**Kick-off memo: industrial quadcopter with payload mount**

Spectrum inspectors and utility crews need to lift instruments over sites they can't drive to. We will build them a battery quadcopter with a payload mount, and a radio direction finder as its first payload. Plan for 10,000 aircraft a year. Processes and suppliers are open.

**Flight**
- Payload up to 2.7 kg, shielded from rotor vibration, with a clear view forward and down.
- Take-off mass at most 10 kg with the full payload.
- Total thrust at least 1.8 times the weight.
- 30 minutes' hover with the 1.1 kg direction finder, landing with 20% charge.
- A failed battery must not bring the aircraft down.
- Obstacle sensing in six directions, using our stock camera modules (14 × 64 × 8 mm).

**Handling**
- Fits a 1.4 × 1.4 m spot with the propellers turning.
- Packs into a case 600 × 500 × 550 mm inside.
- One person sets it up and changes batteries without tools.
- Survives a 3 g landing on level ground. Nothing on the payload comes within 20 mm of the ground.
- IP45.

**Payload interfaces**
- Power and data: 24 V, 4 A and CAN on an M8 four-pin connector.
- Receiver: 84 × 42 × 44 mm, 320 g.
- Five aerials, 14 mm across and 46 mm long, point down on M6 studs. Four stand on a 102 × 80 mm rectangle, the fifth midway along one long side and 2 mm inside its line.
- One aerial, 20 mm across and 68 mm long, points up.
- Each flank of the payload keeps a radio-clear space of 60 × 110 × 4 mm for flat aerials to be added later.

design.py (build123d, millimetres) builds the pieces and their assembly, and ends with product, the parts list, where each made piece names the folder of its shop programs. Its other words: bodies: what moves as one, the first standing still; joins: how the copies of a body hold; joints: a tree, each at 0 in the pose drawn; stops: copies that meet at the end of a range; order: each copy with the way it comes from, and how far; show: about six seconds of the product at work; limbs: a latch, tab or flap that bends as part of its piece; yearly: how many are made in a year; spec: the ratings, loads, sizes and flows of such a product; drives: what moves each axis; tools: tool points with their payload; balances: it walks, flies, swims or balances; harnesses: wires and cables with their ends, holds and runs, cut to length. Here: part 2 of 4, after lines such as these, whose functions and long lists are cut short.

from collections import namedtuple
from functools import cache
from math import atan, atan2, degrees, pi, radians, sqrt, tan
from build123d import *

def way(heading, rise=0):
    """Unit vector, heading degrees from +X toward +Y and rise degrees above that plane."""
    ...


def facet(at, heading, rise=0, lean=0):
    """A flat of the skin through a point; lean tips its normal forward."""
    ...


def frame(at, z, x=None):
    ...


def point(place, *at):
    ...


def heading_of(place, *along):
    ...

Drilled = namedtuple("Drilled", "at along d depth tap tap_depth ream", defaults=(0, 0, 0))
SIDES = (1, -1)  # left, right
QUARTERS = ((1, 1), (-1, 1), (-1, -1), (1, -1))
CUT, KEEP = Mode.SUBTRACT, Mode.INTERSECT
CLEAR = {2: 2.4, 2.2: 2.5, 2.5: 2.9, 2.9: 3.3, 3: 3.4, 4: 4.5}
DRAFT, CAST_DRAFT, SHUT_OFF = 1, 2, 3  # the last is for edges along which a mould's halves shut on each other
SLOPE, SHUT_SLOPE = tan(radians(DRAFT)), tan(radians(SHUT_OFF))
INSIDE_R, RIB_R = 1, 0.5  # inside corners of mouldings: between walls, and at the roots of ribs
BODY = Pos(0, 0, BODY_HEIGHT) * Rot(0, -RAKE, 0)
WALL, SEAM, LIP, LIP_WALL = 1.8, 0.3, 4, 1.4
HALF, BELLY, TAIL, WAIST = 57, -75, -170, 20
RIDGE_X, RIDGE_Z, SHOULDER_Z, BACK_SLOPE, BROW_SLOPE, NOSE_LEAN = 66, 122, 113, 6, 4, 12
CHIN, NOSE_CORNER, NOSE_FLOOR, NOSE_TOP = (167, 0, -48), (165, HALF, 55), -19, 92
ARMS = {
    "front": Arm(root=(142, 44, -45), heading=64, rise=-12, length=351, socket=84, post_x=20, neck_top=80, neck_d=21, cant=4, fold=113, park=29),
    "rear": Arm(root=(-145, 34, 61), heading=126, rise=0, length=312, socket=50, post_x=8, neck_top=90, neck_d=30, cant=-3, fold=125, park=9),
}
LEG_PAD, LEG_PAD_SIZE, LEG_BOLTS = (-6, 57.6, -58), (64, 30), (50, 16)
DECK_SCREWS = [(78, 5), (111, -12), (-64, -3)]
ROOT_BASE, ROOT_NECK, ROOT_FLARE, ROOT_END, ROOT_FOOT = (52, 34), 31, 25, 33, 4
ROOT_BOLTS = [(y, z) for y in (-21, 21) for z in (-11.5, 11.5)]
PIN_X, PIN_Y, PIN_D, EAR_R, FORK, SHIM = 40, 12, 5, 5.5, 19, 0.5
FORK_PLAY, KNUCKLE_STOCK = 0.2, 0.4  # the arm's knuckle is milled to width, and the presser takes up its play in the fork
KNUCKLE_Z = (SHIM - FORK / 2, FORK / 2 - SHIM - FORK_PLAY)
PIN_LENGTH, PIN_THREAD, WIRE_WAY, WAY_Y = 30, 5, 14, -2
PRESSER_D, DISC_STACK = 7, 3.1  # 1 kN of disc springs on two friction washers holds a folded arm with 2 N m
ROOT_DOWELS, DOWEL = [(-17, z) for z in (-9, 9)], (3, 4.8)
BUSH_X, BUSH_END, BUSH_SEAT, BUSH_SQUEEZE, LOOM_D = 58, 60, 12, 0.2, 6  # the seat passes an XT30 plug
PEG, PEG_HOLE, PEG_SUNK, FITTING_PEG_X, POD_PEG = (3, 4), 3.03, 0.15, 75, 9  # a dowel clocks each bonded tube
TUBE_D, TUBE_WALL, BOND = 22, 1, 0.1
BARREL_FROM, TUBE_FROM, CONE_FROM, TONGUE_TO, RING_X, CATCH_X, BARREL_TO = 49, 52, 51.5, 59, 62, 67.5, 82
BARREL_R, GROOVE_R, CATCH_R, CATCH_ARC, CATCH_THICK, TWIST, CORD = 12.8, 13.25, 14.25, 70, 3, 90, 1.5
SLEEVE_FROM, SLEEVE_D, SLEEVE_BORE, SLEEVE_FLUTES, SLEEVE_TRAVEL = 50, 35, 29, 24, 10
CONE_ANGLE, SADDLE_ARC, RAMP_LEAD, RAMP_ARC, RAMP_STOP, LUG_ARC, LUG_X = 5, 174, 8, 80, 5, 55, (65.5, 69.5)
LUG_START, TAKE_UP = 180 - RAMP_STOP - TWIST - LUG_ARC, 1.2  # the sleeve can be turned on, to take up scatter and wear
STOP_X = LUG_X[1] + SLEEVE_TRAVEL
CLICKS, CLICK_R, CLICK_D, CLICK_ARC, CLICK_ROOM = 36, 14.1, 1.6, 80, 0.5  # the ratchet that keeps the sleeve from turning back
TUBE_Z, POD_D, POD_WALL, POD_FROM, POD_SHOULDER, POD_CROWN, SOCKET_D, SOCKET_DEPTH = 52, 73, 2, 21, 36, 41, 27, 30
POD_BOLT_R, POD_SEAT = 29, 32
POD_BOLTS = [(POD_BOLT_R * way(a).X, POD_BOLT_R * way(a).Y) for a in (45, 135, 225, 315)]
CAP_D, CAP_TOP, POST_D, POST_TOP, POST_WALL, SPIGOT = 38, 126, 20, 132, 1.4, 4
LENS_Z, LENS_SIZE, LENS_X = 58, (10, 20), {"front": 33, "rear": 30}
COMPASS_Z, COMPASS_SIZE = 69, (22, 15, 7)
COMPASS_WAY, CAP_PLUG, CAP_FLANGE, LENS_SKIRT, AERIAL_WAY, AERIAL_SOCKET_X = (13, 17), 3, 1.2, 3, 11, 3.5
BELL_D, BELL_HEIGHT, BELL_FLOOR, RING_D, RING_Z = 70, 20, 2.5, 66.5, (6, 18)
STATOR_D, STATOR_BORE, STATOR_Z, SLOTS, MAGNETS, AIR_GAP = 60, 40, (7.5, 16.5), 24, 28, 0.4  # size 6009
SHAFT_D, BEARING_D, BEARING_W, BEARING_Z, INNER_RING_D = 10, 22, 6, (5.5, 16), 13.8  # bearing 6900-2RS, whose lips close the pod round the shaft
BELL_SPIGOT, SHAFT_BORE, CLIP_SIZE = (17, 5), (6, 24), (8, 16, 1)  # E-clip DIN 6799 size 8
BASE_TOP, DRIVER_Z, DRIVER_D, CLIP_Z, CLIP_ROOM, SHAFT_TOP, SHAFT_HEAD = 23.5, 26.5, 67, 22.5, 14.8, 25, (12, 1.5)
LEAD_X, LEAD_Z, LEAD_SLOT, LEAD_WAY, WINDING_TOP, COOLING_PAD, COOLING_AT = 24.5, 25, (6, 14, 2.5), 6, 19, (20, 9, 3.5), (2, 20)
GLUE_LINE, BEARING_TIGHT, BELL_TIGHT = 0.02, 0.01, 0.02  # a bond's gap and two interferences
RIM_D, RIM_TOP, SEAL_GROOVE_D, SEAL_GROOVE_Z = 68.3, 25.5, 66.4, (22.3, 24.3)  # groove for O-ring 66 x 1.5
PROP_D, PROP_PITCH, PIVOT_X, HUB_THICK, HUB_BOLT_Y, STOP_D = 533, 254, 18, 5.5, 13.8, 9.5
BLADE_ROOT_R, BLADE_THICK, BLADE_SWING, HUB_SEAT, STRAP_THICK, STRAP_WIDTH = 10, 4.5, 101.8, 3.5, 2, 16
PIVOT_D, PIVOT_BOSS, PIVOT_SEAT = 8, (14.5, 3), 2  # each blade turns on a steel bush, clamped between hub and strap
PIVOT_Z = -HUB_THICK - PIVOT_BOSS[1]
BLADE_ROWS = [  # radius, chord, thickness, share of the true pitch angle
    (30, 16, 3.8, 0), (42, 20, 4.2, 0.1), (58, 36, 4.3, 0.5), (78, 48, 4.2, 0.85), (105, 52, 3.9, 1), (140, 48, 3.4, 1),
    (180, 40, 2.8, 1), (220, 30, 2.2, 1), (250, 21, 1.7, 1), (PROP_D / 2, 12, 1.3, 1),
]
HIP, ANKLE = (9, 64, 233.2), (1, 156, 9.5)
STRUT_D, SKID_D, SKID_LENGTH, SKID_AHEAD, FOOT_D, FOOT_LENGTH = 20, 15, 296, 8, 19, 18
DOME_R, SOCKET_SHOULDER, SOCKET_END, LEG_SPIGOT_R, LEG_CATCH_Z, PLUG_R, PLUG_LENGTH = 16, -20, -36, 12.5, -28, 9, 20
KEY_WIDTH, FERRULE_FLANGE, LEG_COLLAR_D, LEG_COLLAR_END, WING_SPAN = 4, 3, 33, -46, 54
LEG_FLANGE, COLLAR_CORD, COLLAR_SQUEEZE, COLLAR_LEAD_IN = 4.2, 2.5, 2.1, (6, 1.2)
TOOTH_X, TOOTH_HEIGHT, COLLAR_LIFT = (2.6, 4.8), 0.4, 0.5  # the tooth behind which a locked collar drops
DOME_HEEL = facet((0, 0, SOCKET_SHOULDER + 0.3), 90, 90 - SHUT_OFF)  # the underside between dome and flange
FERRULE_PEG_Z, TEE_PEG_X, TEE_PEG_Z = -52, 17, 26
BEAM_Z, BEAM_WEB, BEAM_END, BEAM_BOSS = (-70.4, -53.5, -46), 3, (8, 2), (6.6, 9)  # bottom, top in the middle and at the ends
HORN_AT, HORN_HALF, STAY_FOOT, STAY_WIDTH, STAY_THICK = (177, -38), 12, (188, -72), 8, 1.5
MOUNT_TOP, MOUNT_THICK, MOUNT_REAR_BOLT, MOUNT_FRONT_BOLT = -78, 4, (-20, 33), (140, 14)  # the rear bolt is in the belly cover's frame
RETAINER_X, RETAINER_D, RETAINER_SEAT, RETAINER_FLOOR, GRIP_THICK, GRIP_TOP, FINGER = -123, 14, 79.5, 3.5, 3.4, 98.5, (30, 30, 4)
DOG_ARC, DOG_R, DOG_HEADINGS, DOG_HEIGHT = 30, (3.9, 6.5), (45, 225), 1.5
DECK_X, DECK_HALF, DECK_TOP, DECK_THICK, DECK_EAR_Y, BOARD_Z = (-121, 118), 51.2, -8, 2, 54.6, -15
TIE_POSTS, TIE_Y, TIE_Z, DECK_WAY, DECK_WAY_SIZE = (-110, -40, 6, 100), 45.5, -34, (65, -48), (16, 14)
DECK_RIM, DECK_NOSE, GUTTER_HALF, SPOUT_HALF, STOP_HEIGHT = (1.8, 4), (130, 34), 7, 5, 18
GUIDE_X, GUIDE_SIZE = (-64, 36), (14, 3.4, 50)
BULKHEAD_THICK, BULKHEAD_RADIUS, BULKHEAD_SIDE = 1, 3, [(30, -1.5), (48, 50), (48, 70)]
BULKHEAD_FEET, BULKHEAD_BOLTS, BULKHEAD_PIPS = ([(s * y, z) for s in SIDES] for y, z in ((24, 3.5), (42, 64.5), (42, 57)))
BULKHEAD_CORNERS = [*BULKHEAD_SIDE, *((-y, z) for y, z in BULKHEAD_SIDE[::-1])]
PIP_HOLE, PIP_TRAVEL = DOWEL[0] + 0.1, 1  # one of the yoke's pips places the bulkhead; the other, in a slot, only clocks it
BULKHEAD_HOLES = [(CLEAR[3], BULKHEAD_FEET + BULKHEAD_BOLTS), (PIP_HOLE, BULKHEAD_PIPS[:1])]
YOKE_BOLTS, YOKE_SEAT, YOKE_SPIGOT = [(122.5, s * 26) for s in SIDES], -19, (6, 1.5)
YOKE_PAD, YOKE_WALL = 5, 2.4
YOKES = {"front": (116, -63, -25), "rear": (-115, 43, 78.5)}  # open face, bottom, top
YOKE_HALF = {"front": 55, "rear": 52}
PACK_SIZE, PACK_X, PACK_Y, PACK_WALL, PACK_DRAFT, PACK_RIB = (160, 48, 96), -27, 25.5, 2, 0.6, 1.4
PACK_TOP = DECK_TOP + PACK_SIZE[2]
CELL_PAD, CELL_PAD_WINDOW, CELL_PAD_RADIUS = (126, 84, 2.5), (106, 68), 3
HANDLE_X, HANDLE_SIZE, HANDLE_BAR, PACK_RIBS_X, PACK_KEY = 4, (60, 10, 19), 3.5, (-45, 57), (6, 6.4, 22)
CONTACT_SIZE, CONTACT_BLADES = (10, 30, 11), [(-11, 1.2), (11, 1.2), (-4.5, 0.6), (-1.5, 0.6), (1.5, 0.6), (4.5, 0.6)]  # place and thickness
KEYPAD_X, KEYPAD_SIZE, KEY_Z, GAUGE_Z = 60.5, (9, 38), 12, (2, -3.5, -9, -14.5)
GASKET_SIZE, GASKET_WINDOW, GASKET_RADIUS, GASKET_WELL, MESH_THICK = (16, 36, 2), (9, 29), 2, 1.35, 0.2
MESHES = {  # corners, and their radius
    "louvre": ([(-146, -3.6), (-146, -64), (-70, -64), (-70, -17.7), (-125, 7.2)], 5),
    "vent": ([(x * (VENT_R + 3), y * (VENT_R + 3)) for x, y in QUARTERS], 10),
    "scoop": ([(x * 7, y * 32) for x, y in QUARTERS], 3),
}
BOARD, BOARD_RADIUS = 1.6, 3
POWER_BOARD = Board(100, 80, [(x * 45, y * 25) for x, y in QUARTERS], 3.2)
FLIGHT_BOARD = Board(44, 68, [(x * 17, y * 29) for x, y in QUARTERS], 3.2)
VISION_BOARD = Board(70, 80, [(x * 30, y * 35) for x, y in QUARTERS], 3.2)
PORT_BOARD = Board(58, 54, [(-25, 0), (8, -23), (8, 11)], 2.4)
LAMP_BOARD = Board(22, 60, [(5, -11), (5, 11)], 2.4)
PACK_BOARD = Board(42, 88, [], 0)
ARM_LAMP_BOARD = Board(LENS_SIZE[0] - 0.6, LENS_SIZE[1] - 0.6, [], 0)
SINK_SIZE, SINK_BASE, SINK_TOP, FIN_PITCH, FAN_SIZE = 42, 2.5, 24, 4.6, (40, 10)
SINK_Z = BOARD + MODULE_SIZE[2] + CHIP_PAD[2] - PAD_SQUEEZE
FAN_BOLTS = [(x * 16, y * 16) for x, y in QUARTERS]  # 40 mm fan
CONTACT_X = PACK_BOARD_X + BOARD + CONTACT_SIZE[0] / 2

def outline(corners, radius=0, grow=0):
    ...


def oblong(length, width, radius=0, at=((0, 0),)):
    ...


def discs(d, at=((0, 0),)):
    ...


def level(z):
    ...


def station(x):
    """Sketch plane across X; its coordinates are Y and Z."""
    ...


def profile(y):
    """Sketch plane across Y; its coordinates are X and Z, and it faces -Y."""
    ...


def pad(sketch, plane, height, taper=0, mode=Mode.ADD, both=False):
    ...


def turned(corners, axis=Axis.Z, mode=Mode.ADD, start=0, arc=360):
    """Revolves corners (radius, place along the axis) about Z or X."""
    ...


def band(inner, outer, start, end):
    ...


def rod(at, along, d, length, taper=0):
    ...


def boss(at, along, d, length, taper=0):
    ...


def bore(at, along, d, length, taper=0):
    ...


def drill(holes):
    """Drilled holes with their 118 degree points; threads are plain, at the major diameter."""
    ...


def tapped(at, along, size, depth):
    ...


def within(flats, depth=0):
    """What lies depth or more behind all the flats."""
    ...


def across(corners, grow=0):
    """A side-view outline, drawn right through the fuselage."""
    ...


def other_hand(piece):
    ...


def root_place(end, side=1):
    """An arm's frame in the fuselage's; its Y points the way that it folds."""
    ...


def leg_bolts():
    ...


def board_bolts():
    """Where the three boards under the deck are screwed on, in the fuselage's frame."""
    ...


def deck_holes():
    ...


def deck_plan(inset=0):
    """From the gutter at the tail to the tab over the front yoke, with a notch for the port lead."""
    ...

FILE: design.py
def make_deck(cast=False):
    """A rimmed tray that carries the packs, roofs the boards, and leads the rain out through the tail."""
    under, length, (rim, rim_height), wall = DECK_TOP - DECK_THICK, PACK_SIZE[0], DECK_RIM, YOKES["rear"][0] + BULKHEAD_THICK
    with BuildPart() as part:
        pad(deck_plan(), level(under), DECK_THICK + rim_height, DRAFT)
        pad(deck_plan(rim - 0.2), level(DECK_TOP + rim_height), -rim_height, CAST_DRAFT, CUT)
        pad(oblong(6, 2 * SPOUT_HALF, at=[(TAIL - 1, 0)]), level(under), DECK_THICK, DRAFT)
        pad(oblong(6, 2 * SPOUT_HALF - 2, at=[(TAIL, 0)]), level(DECK_TOP + rim_height), -rim_height, CAST_DRAFT, CUT)
        pad(oblong(length + 4, 2.7, at=[(PACK_X, 0)]), level(DECK_TOP), 22, 1.7)
        pad(oblong(2.6, 76, at=[(PACK_X + s * (length / 2 + 1.3), 0) for s in SIDES]), level(DECK_TOP), STOP_HEIGHT, 1.7)
        pad(oblong(PACK_KEY[0] + 1, PACK_KEY[1] - 2.4, at=[(PACK_X + length / 2 - 2.2, s * PACK_Y) for s in SIDES]), level(DECK_TOP), STOP_HEIGHT, DRAFT)  # stops a reversed pack above the blades
        pad(oblong(*GUIDE_SIZE[:2], at=[(x, k * 2 * PACK_Y) for x in GUIDE_X for k in (-1, 0, 1)]), level(under), DECK_THICK + GUIDE_SIZE[2], 0.55)
        chamfer(part.edges().filter_by(Axis.X).group_by(Axis.Z)[-1], 0.7)
        ledge = BULKHEAD_SIDE[0][1] - DECK_TOP
        pad(oblong(6, 9, at=[(wall + 3 - ledge * tan(radians(0.6)), y) for y, _ in BULKHEAD_FEET]), level(DECK_TOP), STOP_HEIGHT, 0.6)
        pad(oblong(3, 6, at=[(wall, y) for y, _ in BULKHEAD_FEET]), level(DECK_TOP), ledge, CAST_DRAFT)
        for x, z in DECK_SCREWS:
            face = DECK_EAR_Y + abs(z - under) * tan(radians(0.6))
            for end in (z + 4.5, z - 4.5)[:1 + (z < under)]:
                pad(oblong(9, 4.8, at=[(x, s * (face - 2.4)) for s in SIDES]), level(under), end - under, 0.6)
        contacts = [(PACK_X + CONTACT_X, s * PACK_Y) for s in SIDES]
        pad(oblong(GASKET_SIZE[0] + 5, GASKET_SIZE[1] + 5, 4, contacts), level(under), -GASKET_WELL, 10)
        pad(oblong(GASKET_SIZE[0] + 1, GASKET_SIZE[1] + 1, GASKET_RADIUS, contacts), level(DECK_TOP), -GASKET_WELL, CAST_DRAFT, CUT)
        pad(oblong(CONTACT_SIZE[0] + 1, CONTACT_SIZE[1] + 1, 0.8, contacts), level(under), DECK_THICK, -CAST_DRAFT, CUT, both=True)
        add([rod((at.X, at.Y, under), (0, 0, -1), 7, under - BOARD_Z, 3) for at in board_bolts()])
        pad(oblong(9, 3.4, 1, [(x, s * TIE_Y) for x in TIE_POSTS for s in SIDES]), level(under), TIE_Z - 1.5 - under, DRAFT)
        for at in YOKE_BOLTS:
            boss((*at, under), (0, 0, -1), 9.6, under - YOKE_SEAT, CAST_DRAFT)
            boss((*at, YOKE_SEAT), (0, 0, -1), YOKE_SPIGOT[0] - 0.05, YOKE_SPIGOT[1], 3)
        if not cast:
            drill(deck_holes())
    return part.part


def make_bulkhead():
    """Ties the rear yoke to the deck, and closes the section between the two flanks."""
    with BuildPart() as part:
        pad(outline(BULKHEAD_CORNERS, BULKHEAD_RADIUS), level(0), BULKHEAD_THICK)
        for d, at in BULKHEAD_HOLES:
            pad(discs(d, at), level(0), BULKHEAD_THICK, mode=CUT)
        with BuildSketch():
            with Locations(BULKHEAD_PIPS[1]):
                SlotCenterToCenter(PIP_TRAVEL, PIP_HOLE)
        extrude(amount=BULKHEAD_THICK, mode=CUT)
    return part.part


def yoke_body(end, inside=0):
    """The wedge between a pair of hinge roots; inside runs from 0 at its skin to 1 at its pocket."""
    (mouth, low, high), arm, s = YOKES[end], ARMS[end], 1 if end == "front" else -1
    roots = [facet((arm.root[0], side * arm.root[1], arm.root[2]), side * arm.heading, arm.rise).offset(-WALL - inside * YOKE_PAD) for side in SIDES]
    tip = facet(CHIN, 0, 0, NOSE_LEAN) if end == "front" else facet((TAIL, 0, 0), 180)
    walls = [tip.offset(-WALL - 2), facet((mouth, 0, high), 0, 90, s * 1.5), facet((mouth, 0, low), 0, -90, -s * 1.5),
             *(facet((mouth, side * YOKE_HALF[end], 0), side * (90 - s * CAST_DRAFT)) for side in SIDES)]
    return within([*roots, *(wall.offset(-inside * YOKE_WALL) for wall in walls), facet((mouth - s * inside, 0, 0), 90 + s * 90)])


def yoke_holes(end):
    holes = []
    for place in (root_place(end, side) for side in SIDES):
        inward = tuple(heading_of(place, -1, 0, 0))
        holes += [tapped(point(place, -WALL, *at), inward, 3, YOKE_PAD + 2.5) for at in ROOT_BOLTS]
        holes += [Drilled(tuple(point(place, -WALL, *at)), inward, DOWEL[0], DOWEL[1] - WALL + 0.5) for at in ROOT_DOWELS]
        holes.append(Drilled(tuple(point(place, -WALL, 0, 0)), inward, WIRE_WAY, YOKE_PAD + 0.5))
    if end == "rear":
        return holes + [tapped((RETAINER_X, 0, RETAINER_SEAT), (0, 0, -1), 4, 8.5), *(tapped((YOKES[end][0], *at), (-1, 0, 0), 3, 6) for at in BULKHEAD_BOLTS)]
    for at in YOKE_BOLTS:
        holes += [tapped((*at, YOKE_SEAT), (0, 0, -1), 3, 10), Drilled((*at, YOKE_SEAT), (0, 0, -1), YOKE_SPIGOT[0], YOKE_SPIGOT[1] + 0.2)]
    holes += [tapped((MOUNT_FRONT_BOLT[0], s * MOUNT_FRONT_BOLT[1], yoke_foot()), (0, 0, 1), 3, 8) for s in SIDES]
    return holes + [tapped((HORN_AT[0], s * HORN_HALF, HORN_AT[1]), (0, -s, 0), 3, 8) for s in SIDES]


def yoke_foot():
    return BELLY + WALL + (MOUNT_FRONT_BOLT[1] + 2) * SLOPE


def make_front_yoke(cast=False):
    with BuildPart() as part:
        add(yoke_body("front"))
        pad(oblong(2 * HORN_HALF + 0.25, 7, 1, [(0, HORN_AT[1])]), station(HORN_AT[0] - 14), 18, 0.6)
        for s in SIDES:
            boss((MOUNT_FRONT_BOLT[0], s * MOUNT_FRONT_BOLT[1], yoke_foot()), (0, 0, 1), 6.4, 12, -1.5)
        for x, y in YOKE_BOLTS:
            reach = x - YOKES["front"][0]
            pad(oblong(11, 8, 1, [(y, YOKE_SEAT - 4 + reach * tan(radians(0.55)))]), station(x - reach), 2 * reach - 1, 0.55)
        add(yoke_body("front", 1), mode=CUT)
        if not cast:
            drill(yoke_holes("front"))
    return part.part


def rear_yoke_way():
    """The notch in the rear yoke's floor, where the arms' wires go down."""
    mouth, low, _ = YOKES["rear"]
    return Solid.extrude((level(low - 1) * outline([(mouth + 1, -30), (mouth + 1, 30), (-130, 29), (-140, 21), (-140, -21), (-130, -29)])).face(), (0, 0, 6))


def make_rear_yoke(cast=False):
    mouth, _, high = YOKES["rear"]
    with BuildPart() as part:
        add(yoke_body("rear"))
        add(yoke_body("rear", 1), mode=CUT)
        add(rear_yoke_way(), mode=CUT)
        pad(oblong(9, 4, at=[(0, high - 4.2)]), station(mouth), -50, -0.6)
        for (y, z), (_, pip) in zip(BULKHEAD_BOLTS, BULKHEAD_PIPS):
            add([rod((mouth, y, height), (-1, 0, 0), d, 14, -1) & yoke_body("rear", 0.5) for height, d in ((z, 6.2), (pip, 4.4))])
            boss((mouth, y, pip), (1, 0, 0), DOWEL[0], 2, 3)
        boss((RETAINER_X, 0, RETAINER_SEAT), (0, 0, -1), RETAINER_D - 0.6, 2, -5)
        dog = Solid.revolve((Plane.XZ * outline(band(*DOG_R, RETAINER_SEAT, RETAINER_SEAT + DOG_HEIGHT))).face(), DOG_ARC, Axis.Z)
        add([Pos(RETAINER_X, 0, 0) * dog.rotate(Axis.Z, heading - DOG_ARC / 2) for heading in DOG_HEADINGS])
        if not cast:
            drill(yoke_holes("rear"))
    return part.part


def make_battery_retainer():
    r, floor = RETAINER_D / 2, RETAINER_SEAT + RETAINER_FLOOR
    with BuildPart() as part:
        turned([(PIN_D / 2 + 0.1, RETAINER_SEAT), (r, RETAINER_SEAT), (r, GRIP_TOP), (PIN_D / 2 + 0.1, GRIP_TOP)], start=45)
        pad(oblong(*FINGER[1:], 1, [(0, PACK_TOP + FINGER[2] / 2)]), station(0), FINGER[0], 0.6)
        pad(oblong(GRIP_THICK, GRIP_TOP - PACK_TOP - 1, 1, [(0, (PACK_TOP + GRIP_TOP + 1) / 2)]), station(0), FINGER[0], 0.6)
        bore((0, 0, floor), (0, 0, 1), 10.4, GRIP_TOP - floor, -0.6)
        for heading in DOG_HEADINGS:
            turned(band(DOG_R[0] - 0.2, r + 1, RETAINER_SEAT - 1, RETAINER_SEAT + DOG_HEIGHT + 0.3), mode=CUT, start=heading - TWIST - DOG_ARC / 2, arc=TWIST + DOG_ARC)
    return part.part


def beam_holes():
    return [tapped((0, s * (LEG_PAD[1] - WALL), z), (0, -s, 0), 3, 7) for _, z in leg_bolts()[:2] for s in SIDES]


def make_leg_beam(cast=False):
    """Two of these join the legs' sockets through the belly, and take the spreading load of a landing."""
    half, (low, waist, high), (boss_d, boss_length) = LEG_PAD[1] - WALL, BEAM_Z, BEAM_BOSS
    side = [(half - 1, low), (half - 1, high), (half - boss_length - 1, high), (half - 24, waist)]
    with BuildPart() as part:
        pad(outline([*side, *((-y, z) for y, z in side[::-1])]), station(0), BEAM_WEB / 2, both=True)
        pad(oblong(BEAM_END[1], high - low, at=[(s * (half - BEAM_END[1] / 2), (low + high) / 2 + 0.2) for s in SIDES]), station(0), BEAM_END[0] / 2, 0.6, both=True)
        for hole in beam_holes():
            boss(Vector(hole.at) + Vector(hole.along), hole.along, boss_d, boss_length - 1)
        if not cast:
            drill(beam_holes())
    return part.part


def sink_holes():
    return [tapped((x, y, z), (0, 0, s), 3, 7) for x, y in FAN_BOLTS for z, s in ((BOARD, 1), (SINK_TOP, -1))]


def make_heat_sink(cast=False):
    low = SINK_Z
    with BuildPart() as part:
        pad(oblong(SINK_SIZE, SINK_SIZE, 4), level(low), SINK_BASE)
        for length, places in ((SINK_SIZE - 1, (-2, -1, 0, 1, 2)), (20, (-4, -3, 3, 4))):
            pad(oblong(2, length, at=[(k * FIN_PITCH, 0) for k in places]), level(low + SINK_BASE), SINK_TOP - low - SINK_BASE - 2, 1.8)
        for x, y in FAN_BOLTS:
            boss((x, y, low), (0, 0, 1), 7, SINK_TOP - low, 1.5)
            boss((x, y, low), (0, 0, -1), 6.4, low - BOARD, 3)
        if not cast:
            drill(sink_holes())
    return part.part


def pack_body(side, depth=0):
    """The upper (1) or lower (-1) half of a pack's outside, or the room depth under it."""
    length, width, height = PACK_SIZE
    with BuildPart() as part:
        pad(oblong(length - 2 * depth, width - 2 * depth), level(0), side * (height / 2 - depth), PACK_DRAFT)
        fillet([edge for edge in part.edges() if abs(edge.center().Z) > 1], 3 - depth)
    return part.part


def keypad_outline(grow=0):
    """The keypad's window, which widens toward the pack's seam."""
    x, y = (size / 2 + grow for size in KEYPAD_SIZE)
    waist = x + y * SHUT_SLOPE
    with BuildSketch() as sketch:
        Polygon((x, -y), (waist, 0), (x, y), (-x, y), (-waist, 0), (-x, -y), align=None)
        fillet([corner for corner in sketch.vertices() if abs(corner.Y) > 1], 2 + grow)
    return sketch.sketch


def keypad_notch():
    with BuildPart() as part:
        pad(Pos(KEYPAD_X, 0) * keypad_outline(), profile(2.5 - PACK_SIZE[1] / 2), 4)
    return part.part


def pack_key(grow=0):
    """The groove in a pack's front end, which passes over a rib of the deck."""
    depth, width, height = PACK_KEY
    with BuildPart() as part:
        pad(oblong(2 * (depth + grow), width + 2 * grow, 1 + grow, [(PACK_SIZE[0] / 2, 0)]), level(-PACK_SIZE[2] / 2), height + grow, PACK_DRAFT)
    return part.part


def handle_window():
    length, width, height = HANDLE_SIZE
    low, high, half = PACK_SIZE[2] / 2, PACK_SIZE[2] / 2 + height - HANDLE_BAR, length / 2 - HANDLE_BAR - 0.5
    window = lambda more: outline([(HANDLE_X + x * (half + more), high + more if z > 0 else low + 0.3 - more) for x, z in QUARTERS], 2)
    with BuildPart() as part:
        loft([profile(s * width) * window(s * width * SLOPE) for s in SIDES])
    return part.part


def pack_half(side):
    length, width, height = PACK_SIZE
    with BuildPart() as part:
        add(pack_body(side))
        add(pack_body(side, PACK_WALL), mode=CUT)
        if side < 0:
            add(pack_key(PACK_WALL) & pack_body(side, PACK_WALL / 2))
            add(pack_key(), mode=CUT)
            pad(oblong(length - PACK_WALL - BOND, width - PACK_WALL - BOND, 2) - oblong(length - 2 * PACK_WALL, width - 2 * PACK_WALL, 1.1), level(0), 1.4)
            pad(oblong(CONTACT_SIZE[0] + 0.2, CONTACT_SIZE[1] + 0.2, at=[(CONTACT_X, 0)]), level(-height / 2), 3, mode=CUT)
        else:
            pad(oblong(length - PACK_WALL, width - PACK_WALL, 2), level(0), 1.5, mode=CUT)
            pad(oblong(26, 1.4, at=[(x, s * 12) for x in PACK_RIBS_X for s in SIDES]), level(height / 2), PACK_RIB, 5)
            pad(oblong(*HANDLE_SIZE[:2], 2, [(HANDLE_X, 0)]), level(height / 2), HANDLE_SIZE[2], DRAFT)
            fillet(part.edges().group_by(Axis.Z)[-1], 1.2)
            add(handle_window(), mode=CUT)
        add(keypad_notch(), mode=CUT)
    return part.part


def make_pack_top():
    return pack_half(1)


def make_pack_bottom():
    return pack_half(-1)


def make_pack_keypad():
    """A translucent key on a web, with a pip behind it for the switch, and four windows for the charge lamps."""
    with BuildPart() as part:
        pad(keypad_outline(1.5), level(0), -0.8)
        pad(keypad_outline(0.2), level(0), 0.8)
        pad(oblong(8, 10, 1.5, [(0, KEY_Z)]) - oblong(1.4, 3, 0.5, [(0, KEY_Z)]), level(0), -0.8, mode=CUT)
        pad(oblong(4.4, 6, 1.5, [(0, KEY_Z)]), level(0), PACK_WALL)
        pad(oblong(4, 2, 0.8, [(0, z) for z in GAUGE_Z]), level(0), PACK_WALL)
    return part.part


def make_cell_pad():
    """A foam frame that steadies the stack by its edges, and leaves the cells' faces free to swell."""
    with BuildPart() as part:
        pad(oblong(*CELL_PAD[:2], CELL_PAD_RADIUS) - oblong(*CELL_PAD_WINDOW), level(0), CELL_PAD[2])
    return part.part


def make_contact_gasket():
    """Foam that grips a battery header all round, and that the pack squeezes against the deck."""
    with BuildPart() as part:
        pad(oblong(*GASKET_SIZE[:2], GASKET_RADIUS) - oblong(*GASKET_WINDOW), level(0), GASKET_SIZE[2])
    return part.part


def mesh(name):
    with BuildPart() as part:  # open weave of 0.5 mm, drawn as a sheet
        pad(outline(*MESHES[name]), level(0), MESH_THICK)
    return part.part


def make_louvre_mesh():
    return mesh("louvre")


def make_vent_mesh():
    return mesh("vent")


def make_scoop_mesh():
    return mesh("scoop")


# Bare boards

def bare_board(board, more=()):
    with BuildPart() as part:
        pad(oblong(board.length, board.width, BOARD_RADIUS), level(0), BOARD)
        if board.holes:
            pad(discs(board.hole_d, [*board.holes, *more]), level(0), BOARD, mode=CUT)
    return part.part


def make_power_board():
    return bare_board(POWER_BOARD)


def make_flight_board():
    return bare_board(FLIGHT_BOARD)


def make_vision_board():
    return bare_board(VISION_BOARD, FAN_BOLTS)


def make_port_board():
    return bare_board(PORT_BOARD)


def make_lamp_board():
    return bare_board(LAMP_BOARD)


def make_pack_board():
    return bare_board(PACK_BOARD)


def make_arm_lamp_board():
    return bare_board(ARM_LAMP_BOARD)


def make_driver_board():
    with BuildPart() as part:
        pad(discs(DRIVER_D), level(0), BOARD)
        pad(discs(3.2, POD_BOLTS), level(0), BOARD, mode=CUT)
        pad(oblong(*LEAD_SLOT, [(LEAD_X, 0)]), level(0), BOARD, mode=CUT)
    return part.part


# Arms

def lock_cone(x):
    """Radius of the cone by which the sleeve wedges the root's tongue onto the arm."""
    return SLEEVE_BORE / 2 + (TONGUE_TO - x) * tan(radians(CONE_ANGLE))


def lock_ramp(start, arc, depth):
    """What lies within depth of the helical face on which the sleeve draws itself tight."""
    x = CATCH_X + (start - LUG_START) * RAMP_LEAD / 360
    section = (Plane.XZ * outline(band(BARREL_R - 2, SLEEVE_D / 2, x, x + depth))).face()
    path = Wire([Edge.make_helix(RAMP_LEAD, RAMP_LEAD * arc / 360, BARREL_R)])
    return Plane.YZ.location * Solid.sweep(section, path, is_frenet=True).rotate(Axis.Z, start)


def sector(corners, start, arc):
    """Corners (radius, place along the arm), turned through part of a circle."""
    return Solid.revolve((Plane.YX * outline(corners)).face().rotate(Axis.X, start), arc, Axis.X)


def barrel(x):
    return BARREL_R - (TONGUE_TO - x) * SLOPE


def root_pin_holes():
    top = (PIN_X, PIN_Y, ROOT_NECK / 2)
    return [tapped((PIN_X, PIN_Y, -ROOT_NECK / 2), (0, 0, 1), 4, 8), Drilled(top, (0, 0, -1), PRESSER_D - 0.2, 8, ream=PRESSER_D)]


def root_room(more=0):
    with BuildPart() as part:
        loft([station(0) * oblong(29 + more, 28 + more, 5), station(ROOT_END) * oblong(23 + more, 17 + more, 7)])
        loft([station(0) * oblong(46 + more, 11 + more, 2), station(ROOT_FLARE - 3 + more) * oblong(28 + more, 9 + more, 2)])
    return part.part


def root_ears(cast):
    """The fork for the pin; as cast, its slot has stock and draft for the mill."""
    start, tip, neck = ROOT_FLARE - 8, PIN_X + EAR_R + 1, ROOT_NECK / 2 - 0.04
    floor, mouth = (FORK / 2 - 0.7, FORK / 2 - 0.3) if cast else (FORK / 2, FORK / 2)
    with BuildPart() as part:
        with BuildSketch():
            with Locations((PIN_X, PIN_Y)):
                Circle(EAR_R)
            Polygon((start, 2), (ROOT_END, 2), (PIN_X + 2, PIN_Y - 5), (PIN_X, PIN_Y + EAR_R), (start, PIN_Y + EAR_R + 0.3), align=None)
        extrude(amount=neck + 1, both=True)
        sides = [(x, neck + (PIN_X - x) * 0.01) for x in (start, tip)]
        pad(outline([*sides, *((x, -z) for x, z in sides[::-1])]), profile(20), 20, mode=KEEP)
        pad(outline([(ROOT_END, -floor), (tip, -mouth), (tip, mouth), (ROOT_END, floor)]), profile(20), 20, mode=CUT)
    return part.part


def root_tongue():
    """The tongue cradles the spread arm, and the sleeve closes round both."""
    start, tip = ROOT_END - 1, TONGUE_TO - 0.6
    with BuildPart() as part:
        turned([(barrel(start), start), (lock_cone(CONE_FROM) + (CONE_FROM - start) * SLOPE, start), (lock_cone(CONE_FROM), CONE_FROM), (lock_cone(tip), tip),
                (lock_cone(TONGUE_TO) - 0.3, TONGUE_TO), (barrel(TONGUE_TO), TONGUE_TO)], Axis.X)
        pad(outline([(start, 6), (BARREL_FROM - 0.5, 0), (TONGUE_TO, -0.4), (TONGUE_TO, -20), (start, -20)]), level(0), 20, mode=KEEP, both=True)
    return part.part


def make_hinge_root(cast=False):
    with BuildPart() as part:
        loft([station(0) * oblong(*ROOT_BASE, 4), station(ROOT_FOOT) * oblong(ROOT_BASE[0] - 0.4, ROOT_BASE[1] - 0.3, 4),
              station(ROOT_FLARE) * oblong(ROOT_NECK + 2, ROOT_NECK + 1.6, 4)], ruled=True)
        pad(oblong(ROOT_NECK + 0.8, ROOT_NECK + 0.9, 3.4), station(ROOT_FLARE), ROOT_END - ROOT_FLARE, CAST_DRAFT)
        add(root_ears(cast))
        add(root_tongue())
        add(root_room(), mode=CUT)
        for y, z in ROOT_BOLTS:
            bore((ROOT_FOOT, y, z), (1, 0, 0), 6, ROOT_FLARE - ROOT_FOOT, -0.6)
            bore((0, y, z), (1, 0, 0), CLEAR[3], ROOT_FOOT, -CAST_DRAFT)
        for y, z in ROOT_DOWELS:
            boss((0, y, z), (-1, 0, 0), *DOWEL, DRAFT)
        if not cast:
            drill(root_pin_holes())
    return part.part


def fitting_holes():
    return [Drilled((PIN_X, PIN_Y, KNUCKLE_Z[1]), (0, 0, -1), PIN_D - 0.2, FORK + 1, ream=PIN_D), Drilled((FITTING_PEG_X, 0, BARREL_R), (0, 0, -1), PEG[0] - 0.1, PEG[1] + 1, ream=PEG_HOLE)]


def make_arm_fitting(cast=False):
    half, seat, ring_end = FORK / 2 - SHIM, TUBE_D / 2 + BOND / 2, LUG_X[0] - TAKE_UP
    with BuildPart() as part:  # under the sleeve
        turned([(0, BARREL_FROM), (barrel(BARREL_FROM + 0.4), BARREL_FROM + 0.4), (BARREL_R, TONGUE_TO), (BARREL_R, TONGUE_TO + 0.6), (CATCH_R, TONGUE_TO + 0.7),
                (CATCH_R, RING_X - 1.1), (GROOVE_R, RING_X - 1), (GROOVE_R, RING_X + 1), (CATCH_R, RING_X + 1.1), (CATCH_R, ring_end - 0.1),
                (BARREL_R, ring_end), (BARREL_R, BARREL_TO), (0, BARREL_TO)], Axis.X, start=90)
        saddle = [(BARREL_R - 1, BARREL_FROM + 0.5), (lock_cone(CONE_FROM), BARREL_FROM + 0.7), (lock_cone(CONE_FROM), CONE_FROM), (lock_cone(TONGUE_TO), TONGUE_TO),
                  (CATCH_R - 0.1, TONGUE_TO + 1), (BARREL_R - 1, TONGUE_TO + 1)]
        add(sector(saddle, -SADDLE_ARC / 2, SADDLE_ARC))
        catch = sector(band(BARREL_R - 1, CATCH_R, ring_end, STOP_X), 0, RAMP_ARC) & lock_ramp(-5, RAMP_ARC + 10, 20)
        stop = sector(band(BARREL_R - 0.9, CATCH_R - 0.2, ring_end - 0.5, STOP_X - 0.2), -RAMP_STOP, 2 * RAMP_STOP)
        add([piece.rotate(Axis.X, a) for piece in (catch, stop) for a in (0, 180)])
        web = [(PIN_X, PIN_Y - 5), (TUBE_FROM, 6.2), (TUBE_FROM, 12), (BARREL_FROM, 12.4), (PIN_X + 2, PIN_Y + 4.6)]
        pad(outline(web), level(0), half - 0.5, CAST_DRAFT, both=True)
        for s, z in zip(SIDES, KNUCKLE_Z[::-1]):
            boss((PIN_X, PIN_Y, 0), (0, 0, s), 2 * EAR_R, abs(z) + cast * KNUCKLE_STOCK, CAST_DRAFT)
        turned([(0, TUBE_FROM), (seat, TUBE_FROM), (seat + 0.3, BARREL_TO - 0.4), (seat + 0.6, BARREL_TO), (0, BARREL_TO)], Axis.X, CUT, start=90)
        bore((TUBE_FROM, 0, 0), (-1, 0, 0), BUSH_SEAT + 0.1, TUBE_FROM - BARREL_FROM, DRAFT)
        for s in SIDES:
            bore((PIN_X, PIN_Y, 0), (0, 0, s), 3.6, half + KNUCKLE_STOCK, -CAST_DRAFT)
        if not cast:
            drill(fitting_holes())
    return part.part


def make_lock_sleeve():
    r = SLEEVE_D / 2
    with BuildPart() as part:
        turned([(lock_cone(SLEEVE_FROM) + 0.2, SLEEVE_FROM), (r, SLEEVE_FROM), (r - 0.5, BARREL_TO - 2), (r - 1.6, BARREL_TO),
                (SLEEVE_BORE / 2 + 0.1, BARREL_TO), (SLEEVE_BORE / 2 - 0.08, LUG_X[0] + 1), (SLEEVE_BORE / 2, TONGUE_TO), (lock_cone(SLEEVE_FROM + 0.6), SLEEVE_FROM + 0.6)], Axis.X)
        flute = rod((SLEEVE_FROM + 3, r + 0.5, 0), way(-1.5), 2.4, BARREL_TO - SLEEVE_FROM)
        add([flute.rotate(Axis.X, (k + 0.5) * 360 / SLEEVE_FLUTES) for k in range(SLEEVE_FLUTES)], mode=CUT)
        groove = rod((LUG_X[1] - 0.2, CLICK_R, 0), (1, 0, 0), CLICK_D + 0.05, BARREL_TO - LUG_X[1] + 1, -0.55)
        add([groove.rotate(Axis.X, k * 360 / CLICKS) for k in range(CLICKS)], mode=CUT)
        lug = sector(band(BARREL_R + 0.15, r - 2.5, *LUG_X), LUG_START, LUG_ARC) & lock_ramp(LUG_START - 5, LUG_ARC + 10, -10)
        add([lug.rotate(Axis.X, a) for a in (0, 180)])
    return part.part

def make_sleeve_stop():
    """A split ring, whose two thin ends each spring a nose into the sleeve's grooves."""
    width, pitch = BARREL_TO - STOP_X, 360 / CLICKS
    with BuildPart() as part:
        turned(band(BARREL_R + BOND / 2, CATCH_R - 0.1, 0, width), start=pitch / 2, arc=360 - pitch)
        pad(discs(CLICK_D, [tuple(CLICK_R * way(s * pitch))[:2] for s in SIDES]), level(0), width)
        turned(band(BARREL_R, BARREL_R + BOND / 2 + CLICK_ROOM, 0, width), mode=CUT, start=-CLICK_ARC / 2, arc=CLICK_ARC)
    return part.part


def make_cable_bush():
    """It comes on the loom, and is buttoned into the arm's fitting from the hinge's side; it seals the tube and grips the wires."""
    r, grip, (mouth, floor, tip) = BUSH_SEAT / 2 + BUSH_SQUEEZE, LOOM_D / 2, (x - BUSH_X for x in (BARREL_FROM, TUBE_FROM, BUSH_END))
    with BuildPart() as part:
        turned([(grip, 0), (grip + 0.4, floor + 3), (r - 1.2, mouth - 0.6), (r + 0.2, mouth - 0.6), (r + 0.2, mouth), (r, mouth + 0.2), (r, floor), (r + 0.5, floor),
                (r - 0.4, floor + 2), (grip + 1.8, tip), (grip + 0.2, tip)])
    return part.part


def tube(d, length, holes):
    """Holes for the dowels are (height, heading)."""
    with BuildPart() as part:
        turned(band(d / 2 - TUBE_WALL, d / 2, 0, length))
        for z, heading in holes:
            bore((0, 0, z), way(heading), PEG_HOLE, d)
    return part.part


def arm_tube_length(end):
    return ARMS[end].length - ARMS[end].socket + SOCKET_DEPTH - TUBE_FROM


@cache
def pod_body(end, depth=0):
    """The drum over the motor and the neck that carries the post, depth under the outer face."""
    arm, r = ARMS[end], POD_D / 2 - depth
    rows = [(POD_SHOULDER - 4, 2.5, 30.5, 18.5), (TUBE_Z + 4, arm.post_x / 3 + 2, 23.2, 11.5 + arm.neck_d / 6), (arm.neck_top - 2, arm.post_x, arm.neck_d / 2 + 0.2, arm.neck_d / 2)]
    with BuildPart() as part:
        with BuildSketch(Plane.XZ) as drum:
            Polygon((0, POD_FROM - depth), (r, POD_FROM - depth), (r - 0.3, POD_SHOULDER - 1 - depth), (0, POD_CROWN - depth), align=None)
            fillet(drum.vertices().sort_by(Axis.X)[-2], 7 - depth)
        revolve()
        for z, x, long, wide in rows:
            with BuildSketch(level(z)):
                with Locations((x, 0)):
                    Ellipse(long - depth, wide - depth)
        loft()
        fillet(part.edges(Select.NEW), INSIDE_R + depth)
        if depth == POD_WALL:
            fillet(part.faces().sort_by(Axis.Z)[-1].edges(), INSIDE_R)
    return part.part


def post_bore(end):
    return (CAP_D if end == "rear" else POST_D) - 2 * POST_WALL


def pod_socket_room(end):
    """The tube's seat, the wire way behind it and, in front, the pocket of the compass."""
    mouth, seat = -ARMS[end].socket, TUBE_D + BOND
    with BuildPart() as part:
        boss((mouth + SOCKET_DEPTH, 0, TUBE_Z), (-1, 0, 0), seat, SOCKET_DEPTH + 1, -0.55)
        boss((mouth + SOCKET_DEPTH, 0, TUBE_Z), (1, 0, 0), seat - 2, ARMS[end].post_x / 2 - 13 - mouth - SOCKET_DEPTH, 0.55)
        if end == "front":
            pad(oblong(COMPASS_SIZE[1] + 0.6, COMPASS_SIZE[2] + 0.6, 1.5, [(0, COMPASS_Z)]), station(mouth - 1), 38, 0.6)
            pad(oblong(*COMPASS_WAY, 1.5, [(0, COMPASS_Z - 5.5)]), station(mouth - 1), 40, 0.6)
    return part.part


def pod(end):
    arm, d = ARMS[end], CAP_D if end == "rear" else POST_D + 2
    with BuildPart() as part:
        add(pod_body(end))
        boss((-arm.socket, 0, TUBE_Z), (1, 0, 0), SOCKET_D, arm.socket + 4)
        pad(oblong(22, 5, 2.4, [(-22, 0)]), level(POD_SHOULDER - 3), 8)
        boss((arm.post_x, 0, arm.neck_top - 2), (0, 0, 1), d, 2)
        boss((arm.post_x, 0, arm.neck_top), (0, 0, 1), post_bore(end) - BOND, SPIGOT, DRAFT)
        pad(oblong(LENS_SIZE[0] + 7, LENS_SIZE[1] + 7, 6, [(0, LENS_Z)]), station(LENS_X[end] - 14), 14, 3)
        if end == "front":
            housing = [(-arm.socket, TUBE_Z), (-38, TUBE_Z), (-44, COMPASS_Z + 6), (-arm.socket, COMPASS_Z + 6)]
            add(Solid.extrude((profile(11) * outline(housing)).face(), (0, -22, 0))
                & Solid.extrude((station(-arm.socket) * outline([(-10, TUBE_Z), (10, TUBE_Z), (10, COMPASS_Z + 5.6), (0, COMPASS_Z + 5.9), (-10, COMPASS_Z + 5.6)], 2.5)).face(), (50, 0, 0)))
        add(pod_body(end, POD_WALL), mode=CUT)
        bore((0, 0, POD_FROM), (0, 0, 1), POD_D - 2 * POD_WALL + 0.7, 2, 20)
        bore((arm.post_x, 0, arm.neck_top + SPIGOT), (0, 0, -1), post_bore(end) - 3, SPIGOT, DRAFT)
        bore((arm.post_x, 0, arm.neck_top - 3), (0, 0, 1), AERIAL_WAY, 4)
        add(pod_socket_room(end), mode=CUT)
        bore((SOCKET_DEPTH - arm.socket - POD_PEG, 0, TUBE_Z), (0, 1, 0), PEG_HOLE, SOCKET_D)
        add(lens_window(end), mode=CUT)
        for x, y in POD_BOLTS:
            add(rod((x, y, DRIVER_Z + BOARD), (0, 0, 1), 8.6, 12, -DRAFT) & pod_body(end, POD_WALL / 2))
            bore((x, y, POD_SEAT), (0, 0, 1), 6, 8, -DRAFT)
            bore((x, y, DRIVER_Z), (0, 0, 1), CLEAR[3], 8)
    return part.part


def lens_window(end):
    with BuildPart() as part:
        pad(oblong(*LENS_SIZE, 3, [(0, LENS_Z)]), station(LENS_X[end] + 0.5), -14, 0.6)
    return part.part


def make_front_pod():
    return pod("front")


def make_rear_pod():
    return pod("rear")


def make_compass_cap():
    """Bonded into the mouth of the compass's pocket, it saddles the tube and shuts the pod."""
    (_, width, height), middle = COMPASS_SIZE, [(0, COMPASS_Z - TUBE_Z)]
    with BuildPart() as part:
        pad(oblong(width + 4, height + 9, 2, [(0, COMPASS_Z - TUBE_Z - 2.6)]), level(0), -CAP_FLANGE)
        pad(oblong(width + 0.4, height + 0.4, 1.5, middle), level(0), CAP_PLUG, DRAFT)
        pad(oblong(COMPASS_WAY[0] - 0.2, 10, at=[(0, TUBE_D / 2)]), level(0), CAP_PLUG, DRAFT)
        pad(discs(TUBE_D + BOND), level(0), CAP_PLUG, mode=CUT, both=True)
    return part.part


def radome_cup(d, height, edge):
    with BuildPart() as part:
        boss((0, 0, 0), (0, 0, 1), d, height, DRAFT)
        fillet(part.edges().sort_by(Axis.Z)[-1], edge)
        offset(amount=-POST_WALL, openings=part.faces().sort_by(Axis.Z)[0])
    return part.part


def make_front_post():
    return radome_cup(POST_D, POST_TOP - ARMS["front"].neck_top, 4)


def make_rear_post():
    return radome_cup(CAP_D, CAP_TOP - ARMS["rear"].neck_top, 4)


def make_arm_lens():
    with BuildPart() as part:
        pad(oblong(LENS_SIZE[0] + 4, LENS_SIZE[1] + 4, 5), level(0), 1.6)
        fillet(part.edges().group_by(Axis.Z)[-1], 0.8)
        pad(oblong(LENS_SIZE[0] - BOND, LENS_SIZE[1] - BOND, 3), level(0), -LENS_SKIRT, DRAFT)
        pad(oblong(LENS_SIZE[0] - 2.4, LENS_SIZE[1] - 2.4, 1.8), level(-LENS_SKIRT), LENS_SKIRT, DRAFT, CUT)  # the skirt carries the lamp's board
    return part.part


# Motors and propellers

def base_holes():
    return [tapped((x, y, DRIVER_Z), (0, 0, -1), 3, 6.5) for x, y in POD_BOLTS]


def make_motor_base(cast=False):
    """The shoulder between the bearings takes the thrust from below, and the rotor's weight from above."""
    seat, race, rim = STATOR_BORE / 2 - GLUE_LINE, (BEARING_D - BEARING_TIGHT) / 2, RIM_D / 2
    low, (shoulder, high), (groove_low, groove_high) = BEARING_Z[0], (z + BEARING_W for z in BEARING_Z), SEAL_GROOVE_Z
    stock = (0.3, 0.6) if cast else (0, 0)
    mouth = lambda z, inward: [(race - stock[0], z)] if cast else [(race, z + 0.3 * inward), (race + 0.3, z)]
    nose = [(seat + stock[0], STATOR_Z[0])] if cast else [(seat - 0.4, STATOR_Z[0]), (seat, STATOR_Z[0] + 0.4)]
    edge = [(rim + 0.35, POD_FROM), (rim + 0.4, POD_FROM + 1), (rim + 0.3, RIM_TOP)] if cast else [
        (rim, POD_FROM), (rim, groove_low), (SEAL_GROOVE_D / 2, groove_low), (SEAL_GROOVE_D / 2, groove_high), (rim, groove_high), (rim, RIM_TOP - 0.3), (rim - 0.3, RIM_TOP)]
    with BuildPart() as part:
        turned([(CLIP_ROOM + 0.5, BASE_TOP), (CLIP_ROOM, high), *mouth(high, -1)[::-1], (race - stock[1], BEARING_Z[1]), (race - 1, BEARING_Z[1]), (race - 1.3, shoulder),
                (race - stock[1], shoulder), *mouth(low, 1), (race + 2, low), (race + 2.5, high - 2.5), (seat - 2.4, high - 2.5), (seat - 1.9, STATOR_Z[0]), *nose,
                (seat + stock[1], STATOR_Z[1]), (seat + 1.2, STATOR_Z[1]), (seat + 1.3, POD_FROM), *edge, (rim - 2.4, RIM_TOP), (rim - 2.6, BASE_TOP)])
        for x, y in POD_BOLTS:
            boss((x, y, BASE_TOP), (0, 0, 1), 7.4, DRIVER_Z - BASE_TOP, 4)
        bore((LEAD_X, 0, POD_FROM), (0, 0, 1), LEAD_WAY, BASE_TOP - POD_FROM)
        if not cast:
            drill(base_holes())
    return part.part


def bell_holes():
    return [tapped((0, s * HUB_BOLT_Y, 0), (0, 0, 1), 3, 6.5) for s in SIDES]


def make_bell(cast=False):
    r, seat, hub = BELL_D / 2, RING_D / 2 + GLUE_LINE, BEARING_Z[0]
    stock = (0.25, 0.6) if cast else (0, 0)
    mouth = [(seat - stock[0], BELL_HEIGHT)] if cast else [(seat + 0.3, BELL_HEIGHT), (seat, BELL_HEIGHT - 0.3)]
    hole, (spigot, drop), shoulder = [SHAFT_D / 2 - cast * less for less in (0.6, 1)], BELL_SPIGOT, INNER_RING_D / 2 - 0.4
    with BuildPart() as part:
        turned([(hole[1], -drop), (spigot / 2 - 0.6, -drop), (spigot / 2 - 0.1, 0.5 - drop), (spigot / 2, 0), (r - 2.5, 0), (r - 0.3, 2.2), (r, BELL_HEIGHT), *mouth, (seat - stock[1], RING_Z[0]), (seat - 1.2, RING_Z[0]),
                (seat - 1.4, BELL_FLOOR + 1), (seat - 2.4, BELL_FLOOR), (spigot / 2 + 1, BELL_FLOOR), (spigot / 2, hub - 1), (shoulder + 0.1, hub - 1), (shoulder, hub), (hole[0], hub)])
        for s in SIDES:
            boss((0, s * HUB_BOLT_Y, BELL_FLOOR), (0, 0, 1), 6.6, 2.5, 4)
        vent = outline([(20, -6), (29, -10), (30, 0), (29, 10), (20, 6)], 2)
        for k in range(6):
            pad(vent.rotate(Axis.Z, 30 + 60 * k), level(BELL_FLOOR / 2), BELL_FLOOR / 2, -CAST_DRAFT, CUT, both=True)
        if not cast:
            drill(bell_holes())
    return part.part


def shaft_outline(stock=0):
    """Corners (radius, z) from the tip to the head; stock is what the grinder takes."""
    r, seat, groove, clip, head = SHAFT_D / 2 + stock, (SHAFT_D + BELL_TIGHT) / 2 + stock, CLIP_SIZE[0] / 2, CLIP_Z + CLIP_SIZE[2] + 0.1, -BELL_SPIGOT[1]
    return [(r - 0.4, SHAFT_TOP), (r, SHAFT_TOP - 0.4), (r, clip), (groove, clip), (groove, CLIP_Z), (r, CLIP_Z),
            (r, BEARING_Z[0]), (seat, BEARING_Z[0] - 0.5), (seat, head), (SHAFT_HEAD[0] / 2, head), (SHAFT_HEAD[0] / 2, head - SHAFT_HEAD[1])]


def make_motor_shaft():
    with BuildPart() as part:
        turned([(0, SHAFT_TOP), *shaft_outline(), (0, -BELL_SPIGOT[1] - SHAFT_HEAD[1])])
        drill([Drilled((0, 0, SHAFT_TOP), (0, 0, -1), *SHAFT_BORE)])
    return part.part


def hub_holes():
    return [tapped((s * PIVOT_X, 0, PIVOT_Z + PIVOT_SEAT), (0, 0, 1), 4, -PIVOT_Z) for s in SIDES]


def make_propeller_hub(cast=False):
    tip, side = PIVOT_X + 8, HUB_BOLT_Y + 6.5
    with BuildPart() as part:
        pad(outline([(tip, -6), (tip, 6), (4, side), (-4, side), (-tip, 6), (-tip, -6), (-4, -side), (4, -side)], 5), level(0), -HUB_THICK, CAST_DRAFT)
        for s in SIDES:
            boss((s * PIVOT_X, 0, -HUB_THICK), (0, 0, -1), *PIVOT_BOSS, CAST_DRAFT)
            bore((s * PIVOT_X, 0, PIVOT_Z + PIVOT_SEAT), (0, 0, -1), PIVOT_D + 0.02, PIVOT_SEAT, -DRAFT)
            boss((0, s * HUB_BOLT_Y, PIVOT_Z), (0, 0, 1), STOP_D, PIVOT_BOSS[1], -CAST_DRAFT)
            boss((0, s * HUB_BOLT_Y, PIVOT_Z), (0, 0, -1), STOP_D, 3)
            bore((0, s * HUB_BOLT_Y, -HUB_SEAT), (0, 0, -1), 6, -PIVOT_Z, -1.5)
            bore((0, s * HUB_BOLT_Y, 0), (0, 0, -1), CLEAR[3], 4, -CAST_DRAFT)
        bore((0, 0, 0), (0, 0, -1), BELL_SPIGOT[0] + 0.1, HUB_THICK, -CAST_DRAFT)
        if not cast:
            drill(hub_holes())
    return part.part


def make_hub_strap():
    """Ties the ends of the blades' bushes together, so that each is borne at both ends."""
    with BuildPart() as part:
        with BuildSketch():
            SlotCenterToCenter(2 * PIVOT_X, STRAP_WIDTH)
            with GridLocations(2 * PIVOT_X, 0, 2, 1):
                Circle(CLEAR[4] / 2, mode=CUT)
        extrude(amount=STRAP_THICK)
    return part.part


def blade_plane(radius, share):
    """A blade section's plane: its X runs along the chord toward the leading edge."""
    angle = share * degrees(atan(PROP_PITCH / (2 * pi * radius)))
    return Plane((radius - PIVOT_X, 0, 0), x_dir=way(90, angle), z_dir=(1, 0, 0))


def aerofoil(chord, thickness):
    """Points from the trailing edge over the back, round the nose and along the face."""
    shares = [1, 0.8, 0.55, 0.3, 0.12, 0.03]
    half = [5 * thickness * (0.297 * sqrt(s) - 0.126 * s - 0.352 * s ** 2 + 0.284 * s ** 3 - 0.103 * s ** 4) for s in shares]
    back = [(chord * (0.45 - s), 1.15 * h + 0.35 * s) for s, h in zip(shares, half)]
    face = [(chord * (0.45 - s), -0.75 * h - 0.35 * s) for s, h in zip(shares, half)]
    return [*back, (chord * 0.45, 0), *face[::-1]]


@cache
def make_ccw_blade():
    with BuildPart() as part:
        for radius, chord, thickness, share in BLADE_ROWS:
            with BuildSketch(blade_plane(radius, share)):
                with BuildLine():
                    curve = Spline(*aerofoil(chord, thickness))
                    Line(curve @ 1, curve @ 0)
                make_face()
        loft()
        with BuildSketch():
            Circle(BLADE_ROOT_R)
            Polygon((0, -BLADE_ROOT_R), (18, -BLADE_ROOT_R), (24, -3), (24, 6), (18, BLADE_ROOT_R), (0, BLADE_ROOT_R), align=None)
            Circle(PIVOT_D / 2 + 0.1, mode=CUT)
        extrude(amount=BLADE_THICK / 2, both=True)
    return part.part


def make_cw_blade():
    return other_hand(make_ccw_blade())


# Legs

def leg_place(side=1):
    hip, ankle = (Vector(p[0], side * p[1], p[2]) for p in (HIP, ANKLE))
    up = (hip - ankle).normalized()
    return frame(hip, up, up.cross(Vector(0, 0, -side)))


def leg_flange_plane():
    """The face of the shell's pad, in the left leg's frame; it looks outward."""
    return Plane(leg_place().inverse() * BODY * frame(LEG_PAD, (0, 1, 0), (1, 0, 0)))


def leg_socket_holes():
    plane = leg_flange_plane()
    return [Drilled(tuple(plane.from_local_coords((x * LEG_BOLTS[0] / 2, y * LEG_BOLTS[1] / 2, LEG_FLANGE))), tuple(-plane.z_dir), CLEAR[2.9], LEG_FLANGE + 1) for x, y in QUARTERS]


def leg_socket_room():
    with BuildPart() as part:
        turned([(0, SOCKET_END - 1), (PLUG_R + 0.6, SOCKET_END - 1), (PLUG_R + 0.6, SOCKET_END), (PLUG_R + 0.1, SOCKET_END + 0.5),
                (PLUG_R + 0.1 - PLUG_LENGTH * SLOPE, SOCKET_END + PLUG_LENGTH + 0.5), (0, SOCKET_END + PLUG_LENGTH + 0.5)])
        pad(oblong(KEY_WIDTH + 0.2, 4, at=[(0, PLUG_R - 0.3)]), level(SOCKET_END - 1), 13, DRAFT)
    return part.part


def leg_socket_pockets():
    """Cores the dome out from behind, on both sides of a rib."""
    r, floor = DOME_R - 2.8, SOCKET_SHOULDER + 2.8
    with BuildPart() as part:
        with BuildSketch(Plane.XZ) as arch:
            Circle(r)
            Rectangle(2 * r, -SOCKET_SHOULDER, align=(Align.CENTER, Align.MAX))
        extrude(amount=DOME_R, taper=-DRAFT)
        revolve(arch.sketch.face().split(Plane.YZ), Axis.Z, 180)
        split(bisect_by=facet((0, 0, floor), -90, 90 - DRAFT))
        pad(outline([(-0.8, -20), (0.8, -20), (1.3, 20), (-1.3, 20)]), level(0), 20, mode=CUT, both=True)
        fillet([edge for face in part.faces().filter_by(GeomType.PLANE) if abs(face.center().X) < r - 1 and face.center().Y > 1 - DOME_R
                for edge in face.edges() if edge.center().Y > 1 - DOME_R], INSIDE_R)
    return part.part


def collar_tooth():
    (near, far), top = TOOTH_X, LEG_CATCH_Z + TOOTH_HEIGHT
    with BuildPart() as part:
        turned(band(LEG_SPIGOT_R - 1, CATCH_R, LEG_CATCH_Z, top), arc=90)
        add(across([(near, LEG_CATCH_Z), (far, LEG_CATCH_Z), (far - 0.5, top), (near + 0.9, top)]), mode=KEEP)
    return part.part


@cache
def make_left_leg_socket(moulded=False):
    plane, stop = leg_flange_plane(), (180 - TWIST - CATCH_ARC) / 2
    with BuildPart() as part:
        with BuildSketch(Plane.XZ):
            Circle(DOME_R + 0.1)
            Rectangle(2 * DOME_R + 0.2, -SOCKET_SHOULDER, align=(Align.CENTER, Align.MAX))
        extrude(amount=DOME_R + 2, taper=-DRAFT)
        split(bisect_by=DOME_HEEL)
        with BuildSketch(Plane.XZ):
            with BuildLine():
                Polyline((0, DOME_R), (0, SOCKET_END), (LEG_SPIGOT_R - 0.5, SOCKET_END), (LEG_SPIGOT_R, SOCKET_END + 0.5),
                         (LEG_SPIGOT_R, SOCKET_SHOULDER), (DOME_R, SOCKET_SHOULDER + 0.2), (DOME_R, 0))
                CenterArc((0, 0), DOME_R, 0, 90)
            make_face()
            fillet(vertices().sort_by_distance((LEG_SPIGOT_R, SOCKET_SHOULDER))[0], INSIDE_R)
        revolve()
        split(bisect_by=plane)
        extrude(plane * oblong(LEG_PAD_SIZE[0] - 2, LEG_PAD_SIZE[1] - 1, 5), LEG_FLANGE / plane.z_dir.Y, dir=(0, 1, 0))
        for a in (0, 180):  # bayonet lugs with their teeth and stops
            add(collar_tooth().rotate(Axis.Z, a))
            turned(band(LEG_SPIGOT_R - 1, CATCH_R, LEG_CATCH_Z - CATCH_THICK, LEG_CATCH_Z), start=a - stop, arc=CATCH_ARC + 2 * stop)
            turned(band(LEG_SPIGOT_R - 1, CATCH_R, LEG_CATCH_Z, SOCKET_SHOULDER + 1), start=a - stop, arc=2 * stop)
        add(leg_socket_room(), mode=CUT)
        add(leg_socket_pockets(), mode=CUT)
        if not moulded:
            drill(leg_socket_holes())
    return part.part


def make_right_leg_socket():
    return other_hand(make_left_leg_socket())


def collar_arcs():
    """Where the collar's two lugs and, between them, its two ledges start, and how far they run."""
    first = (180 - TWIST - CATCH_ARC) / 2
    return [(first + a, CATCH_ARC) for a in (0, 180)], [(first + CATCH_ARC + 6 + a, 168 - CATCH_ARC) for a in (0, 180)]


def collar_sector(start, arc, grow=0):
    """The room under a lug, which widens toward the collar's end."""
    top = (0, 0, LEG_CATCH_Z + CATCH_THICK)
    return within([facet(top, start - 90, SHUT_OFF), facet(top, start + arc + 90, SHUT_OFF)], -grow)


@cache
def make_left_leg_collar():
    r, inner, ledge = LEG_COLLAR_D / 2, CATCH_R + 0.15, SOCKET_END - FERRULE_FLANGE - COLLAR_SQUEEZE
    lugs, ledges = collar_arcs()
    lead_in = Plane((0, COLLAR_LEAD_IN[0], LEG_CATCH_Z), z_dir=(0, *COLLAR_LEAD_IN[::-1]))
    lug = Solid.revolve((Plane.XZ * outline(band(LEG_SPIGOT_R + 0.15, r - 1, LEG_CATCH_Z, LEG_CATCH_Z + CATCH_THICK))).face(), CATCH_ARC, Axis.Z).split(lead_in)
    lug = lug.rotate(Axis.Z, lugs[0][0]).split(station(TOOTH_X[1] + 0.05))
    relief = rod((0, 0, LEG_COLLAR_END), (0, 0, 1), 2 * inner + 1, LEG_CATCH_Z + 2 - LEG_COLLAR_END, 0.55)
    with BuildPart() as part:
        turned([(inner, LEG_COLLAR_END), (r + 0.3, LEG_COLLAR_END), (r, SOCKET_SHOULDER - TOOTH_HEIGHT), (inner + 0.3, SOCKET_SHOULDER - TOOTH_HEIGHT)])
        for s in SIDES:
            pad(outline([(s * (r - 1), -3.5), (s * WING_SPAN / 2, -1.6), (s * WING_SPAN / 2, 1.6), (s * (r - 1), 3.5)], 1), level(LEG_COLLAR_END), 8, 2)
        for start, arc in lugs:
            add(relief & collar_sector(start, arc), mode=CUT)
            add(lug.rotate(Axis.Z, start - lugs[0][0]))
        for start, arc in ledges:
            turned(band(STRUT_D / 2 + 0.2, r - 1, ledge - CATCH_THICK, ledge), start=start, arc=arc)
    return part.part


def make_right_leg_collar():
    return other_hand(make_left_leg_collar())


def ferrule_holes():
    return [Drilled((0, s * (STRUT_D / 2 - TUBE_WALL), FERRULE_PEG_Z), (0, -s, 0), PEG[0] - 0.1, PEG[1] + 1, ream=PEG_HOLE) for s in SIDES]
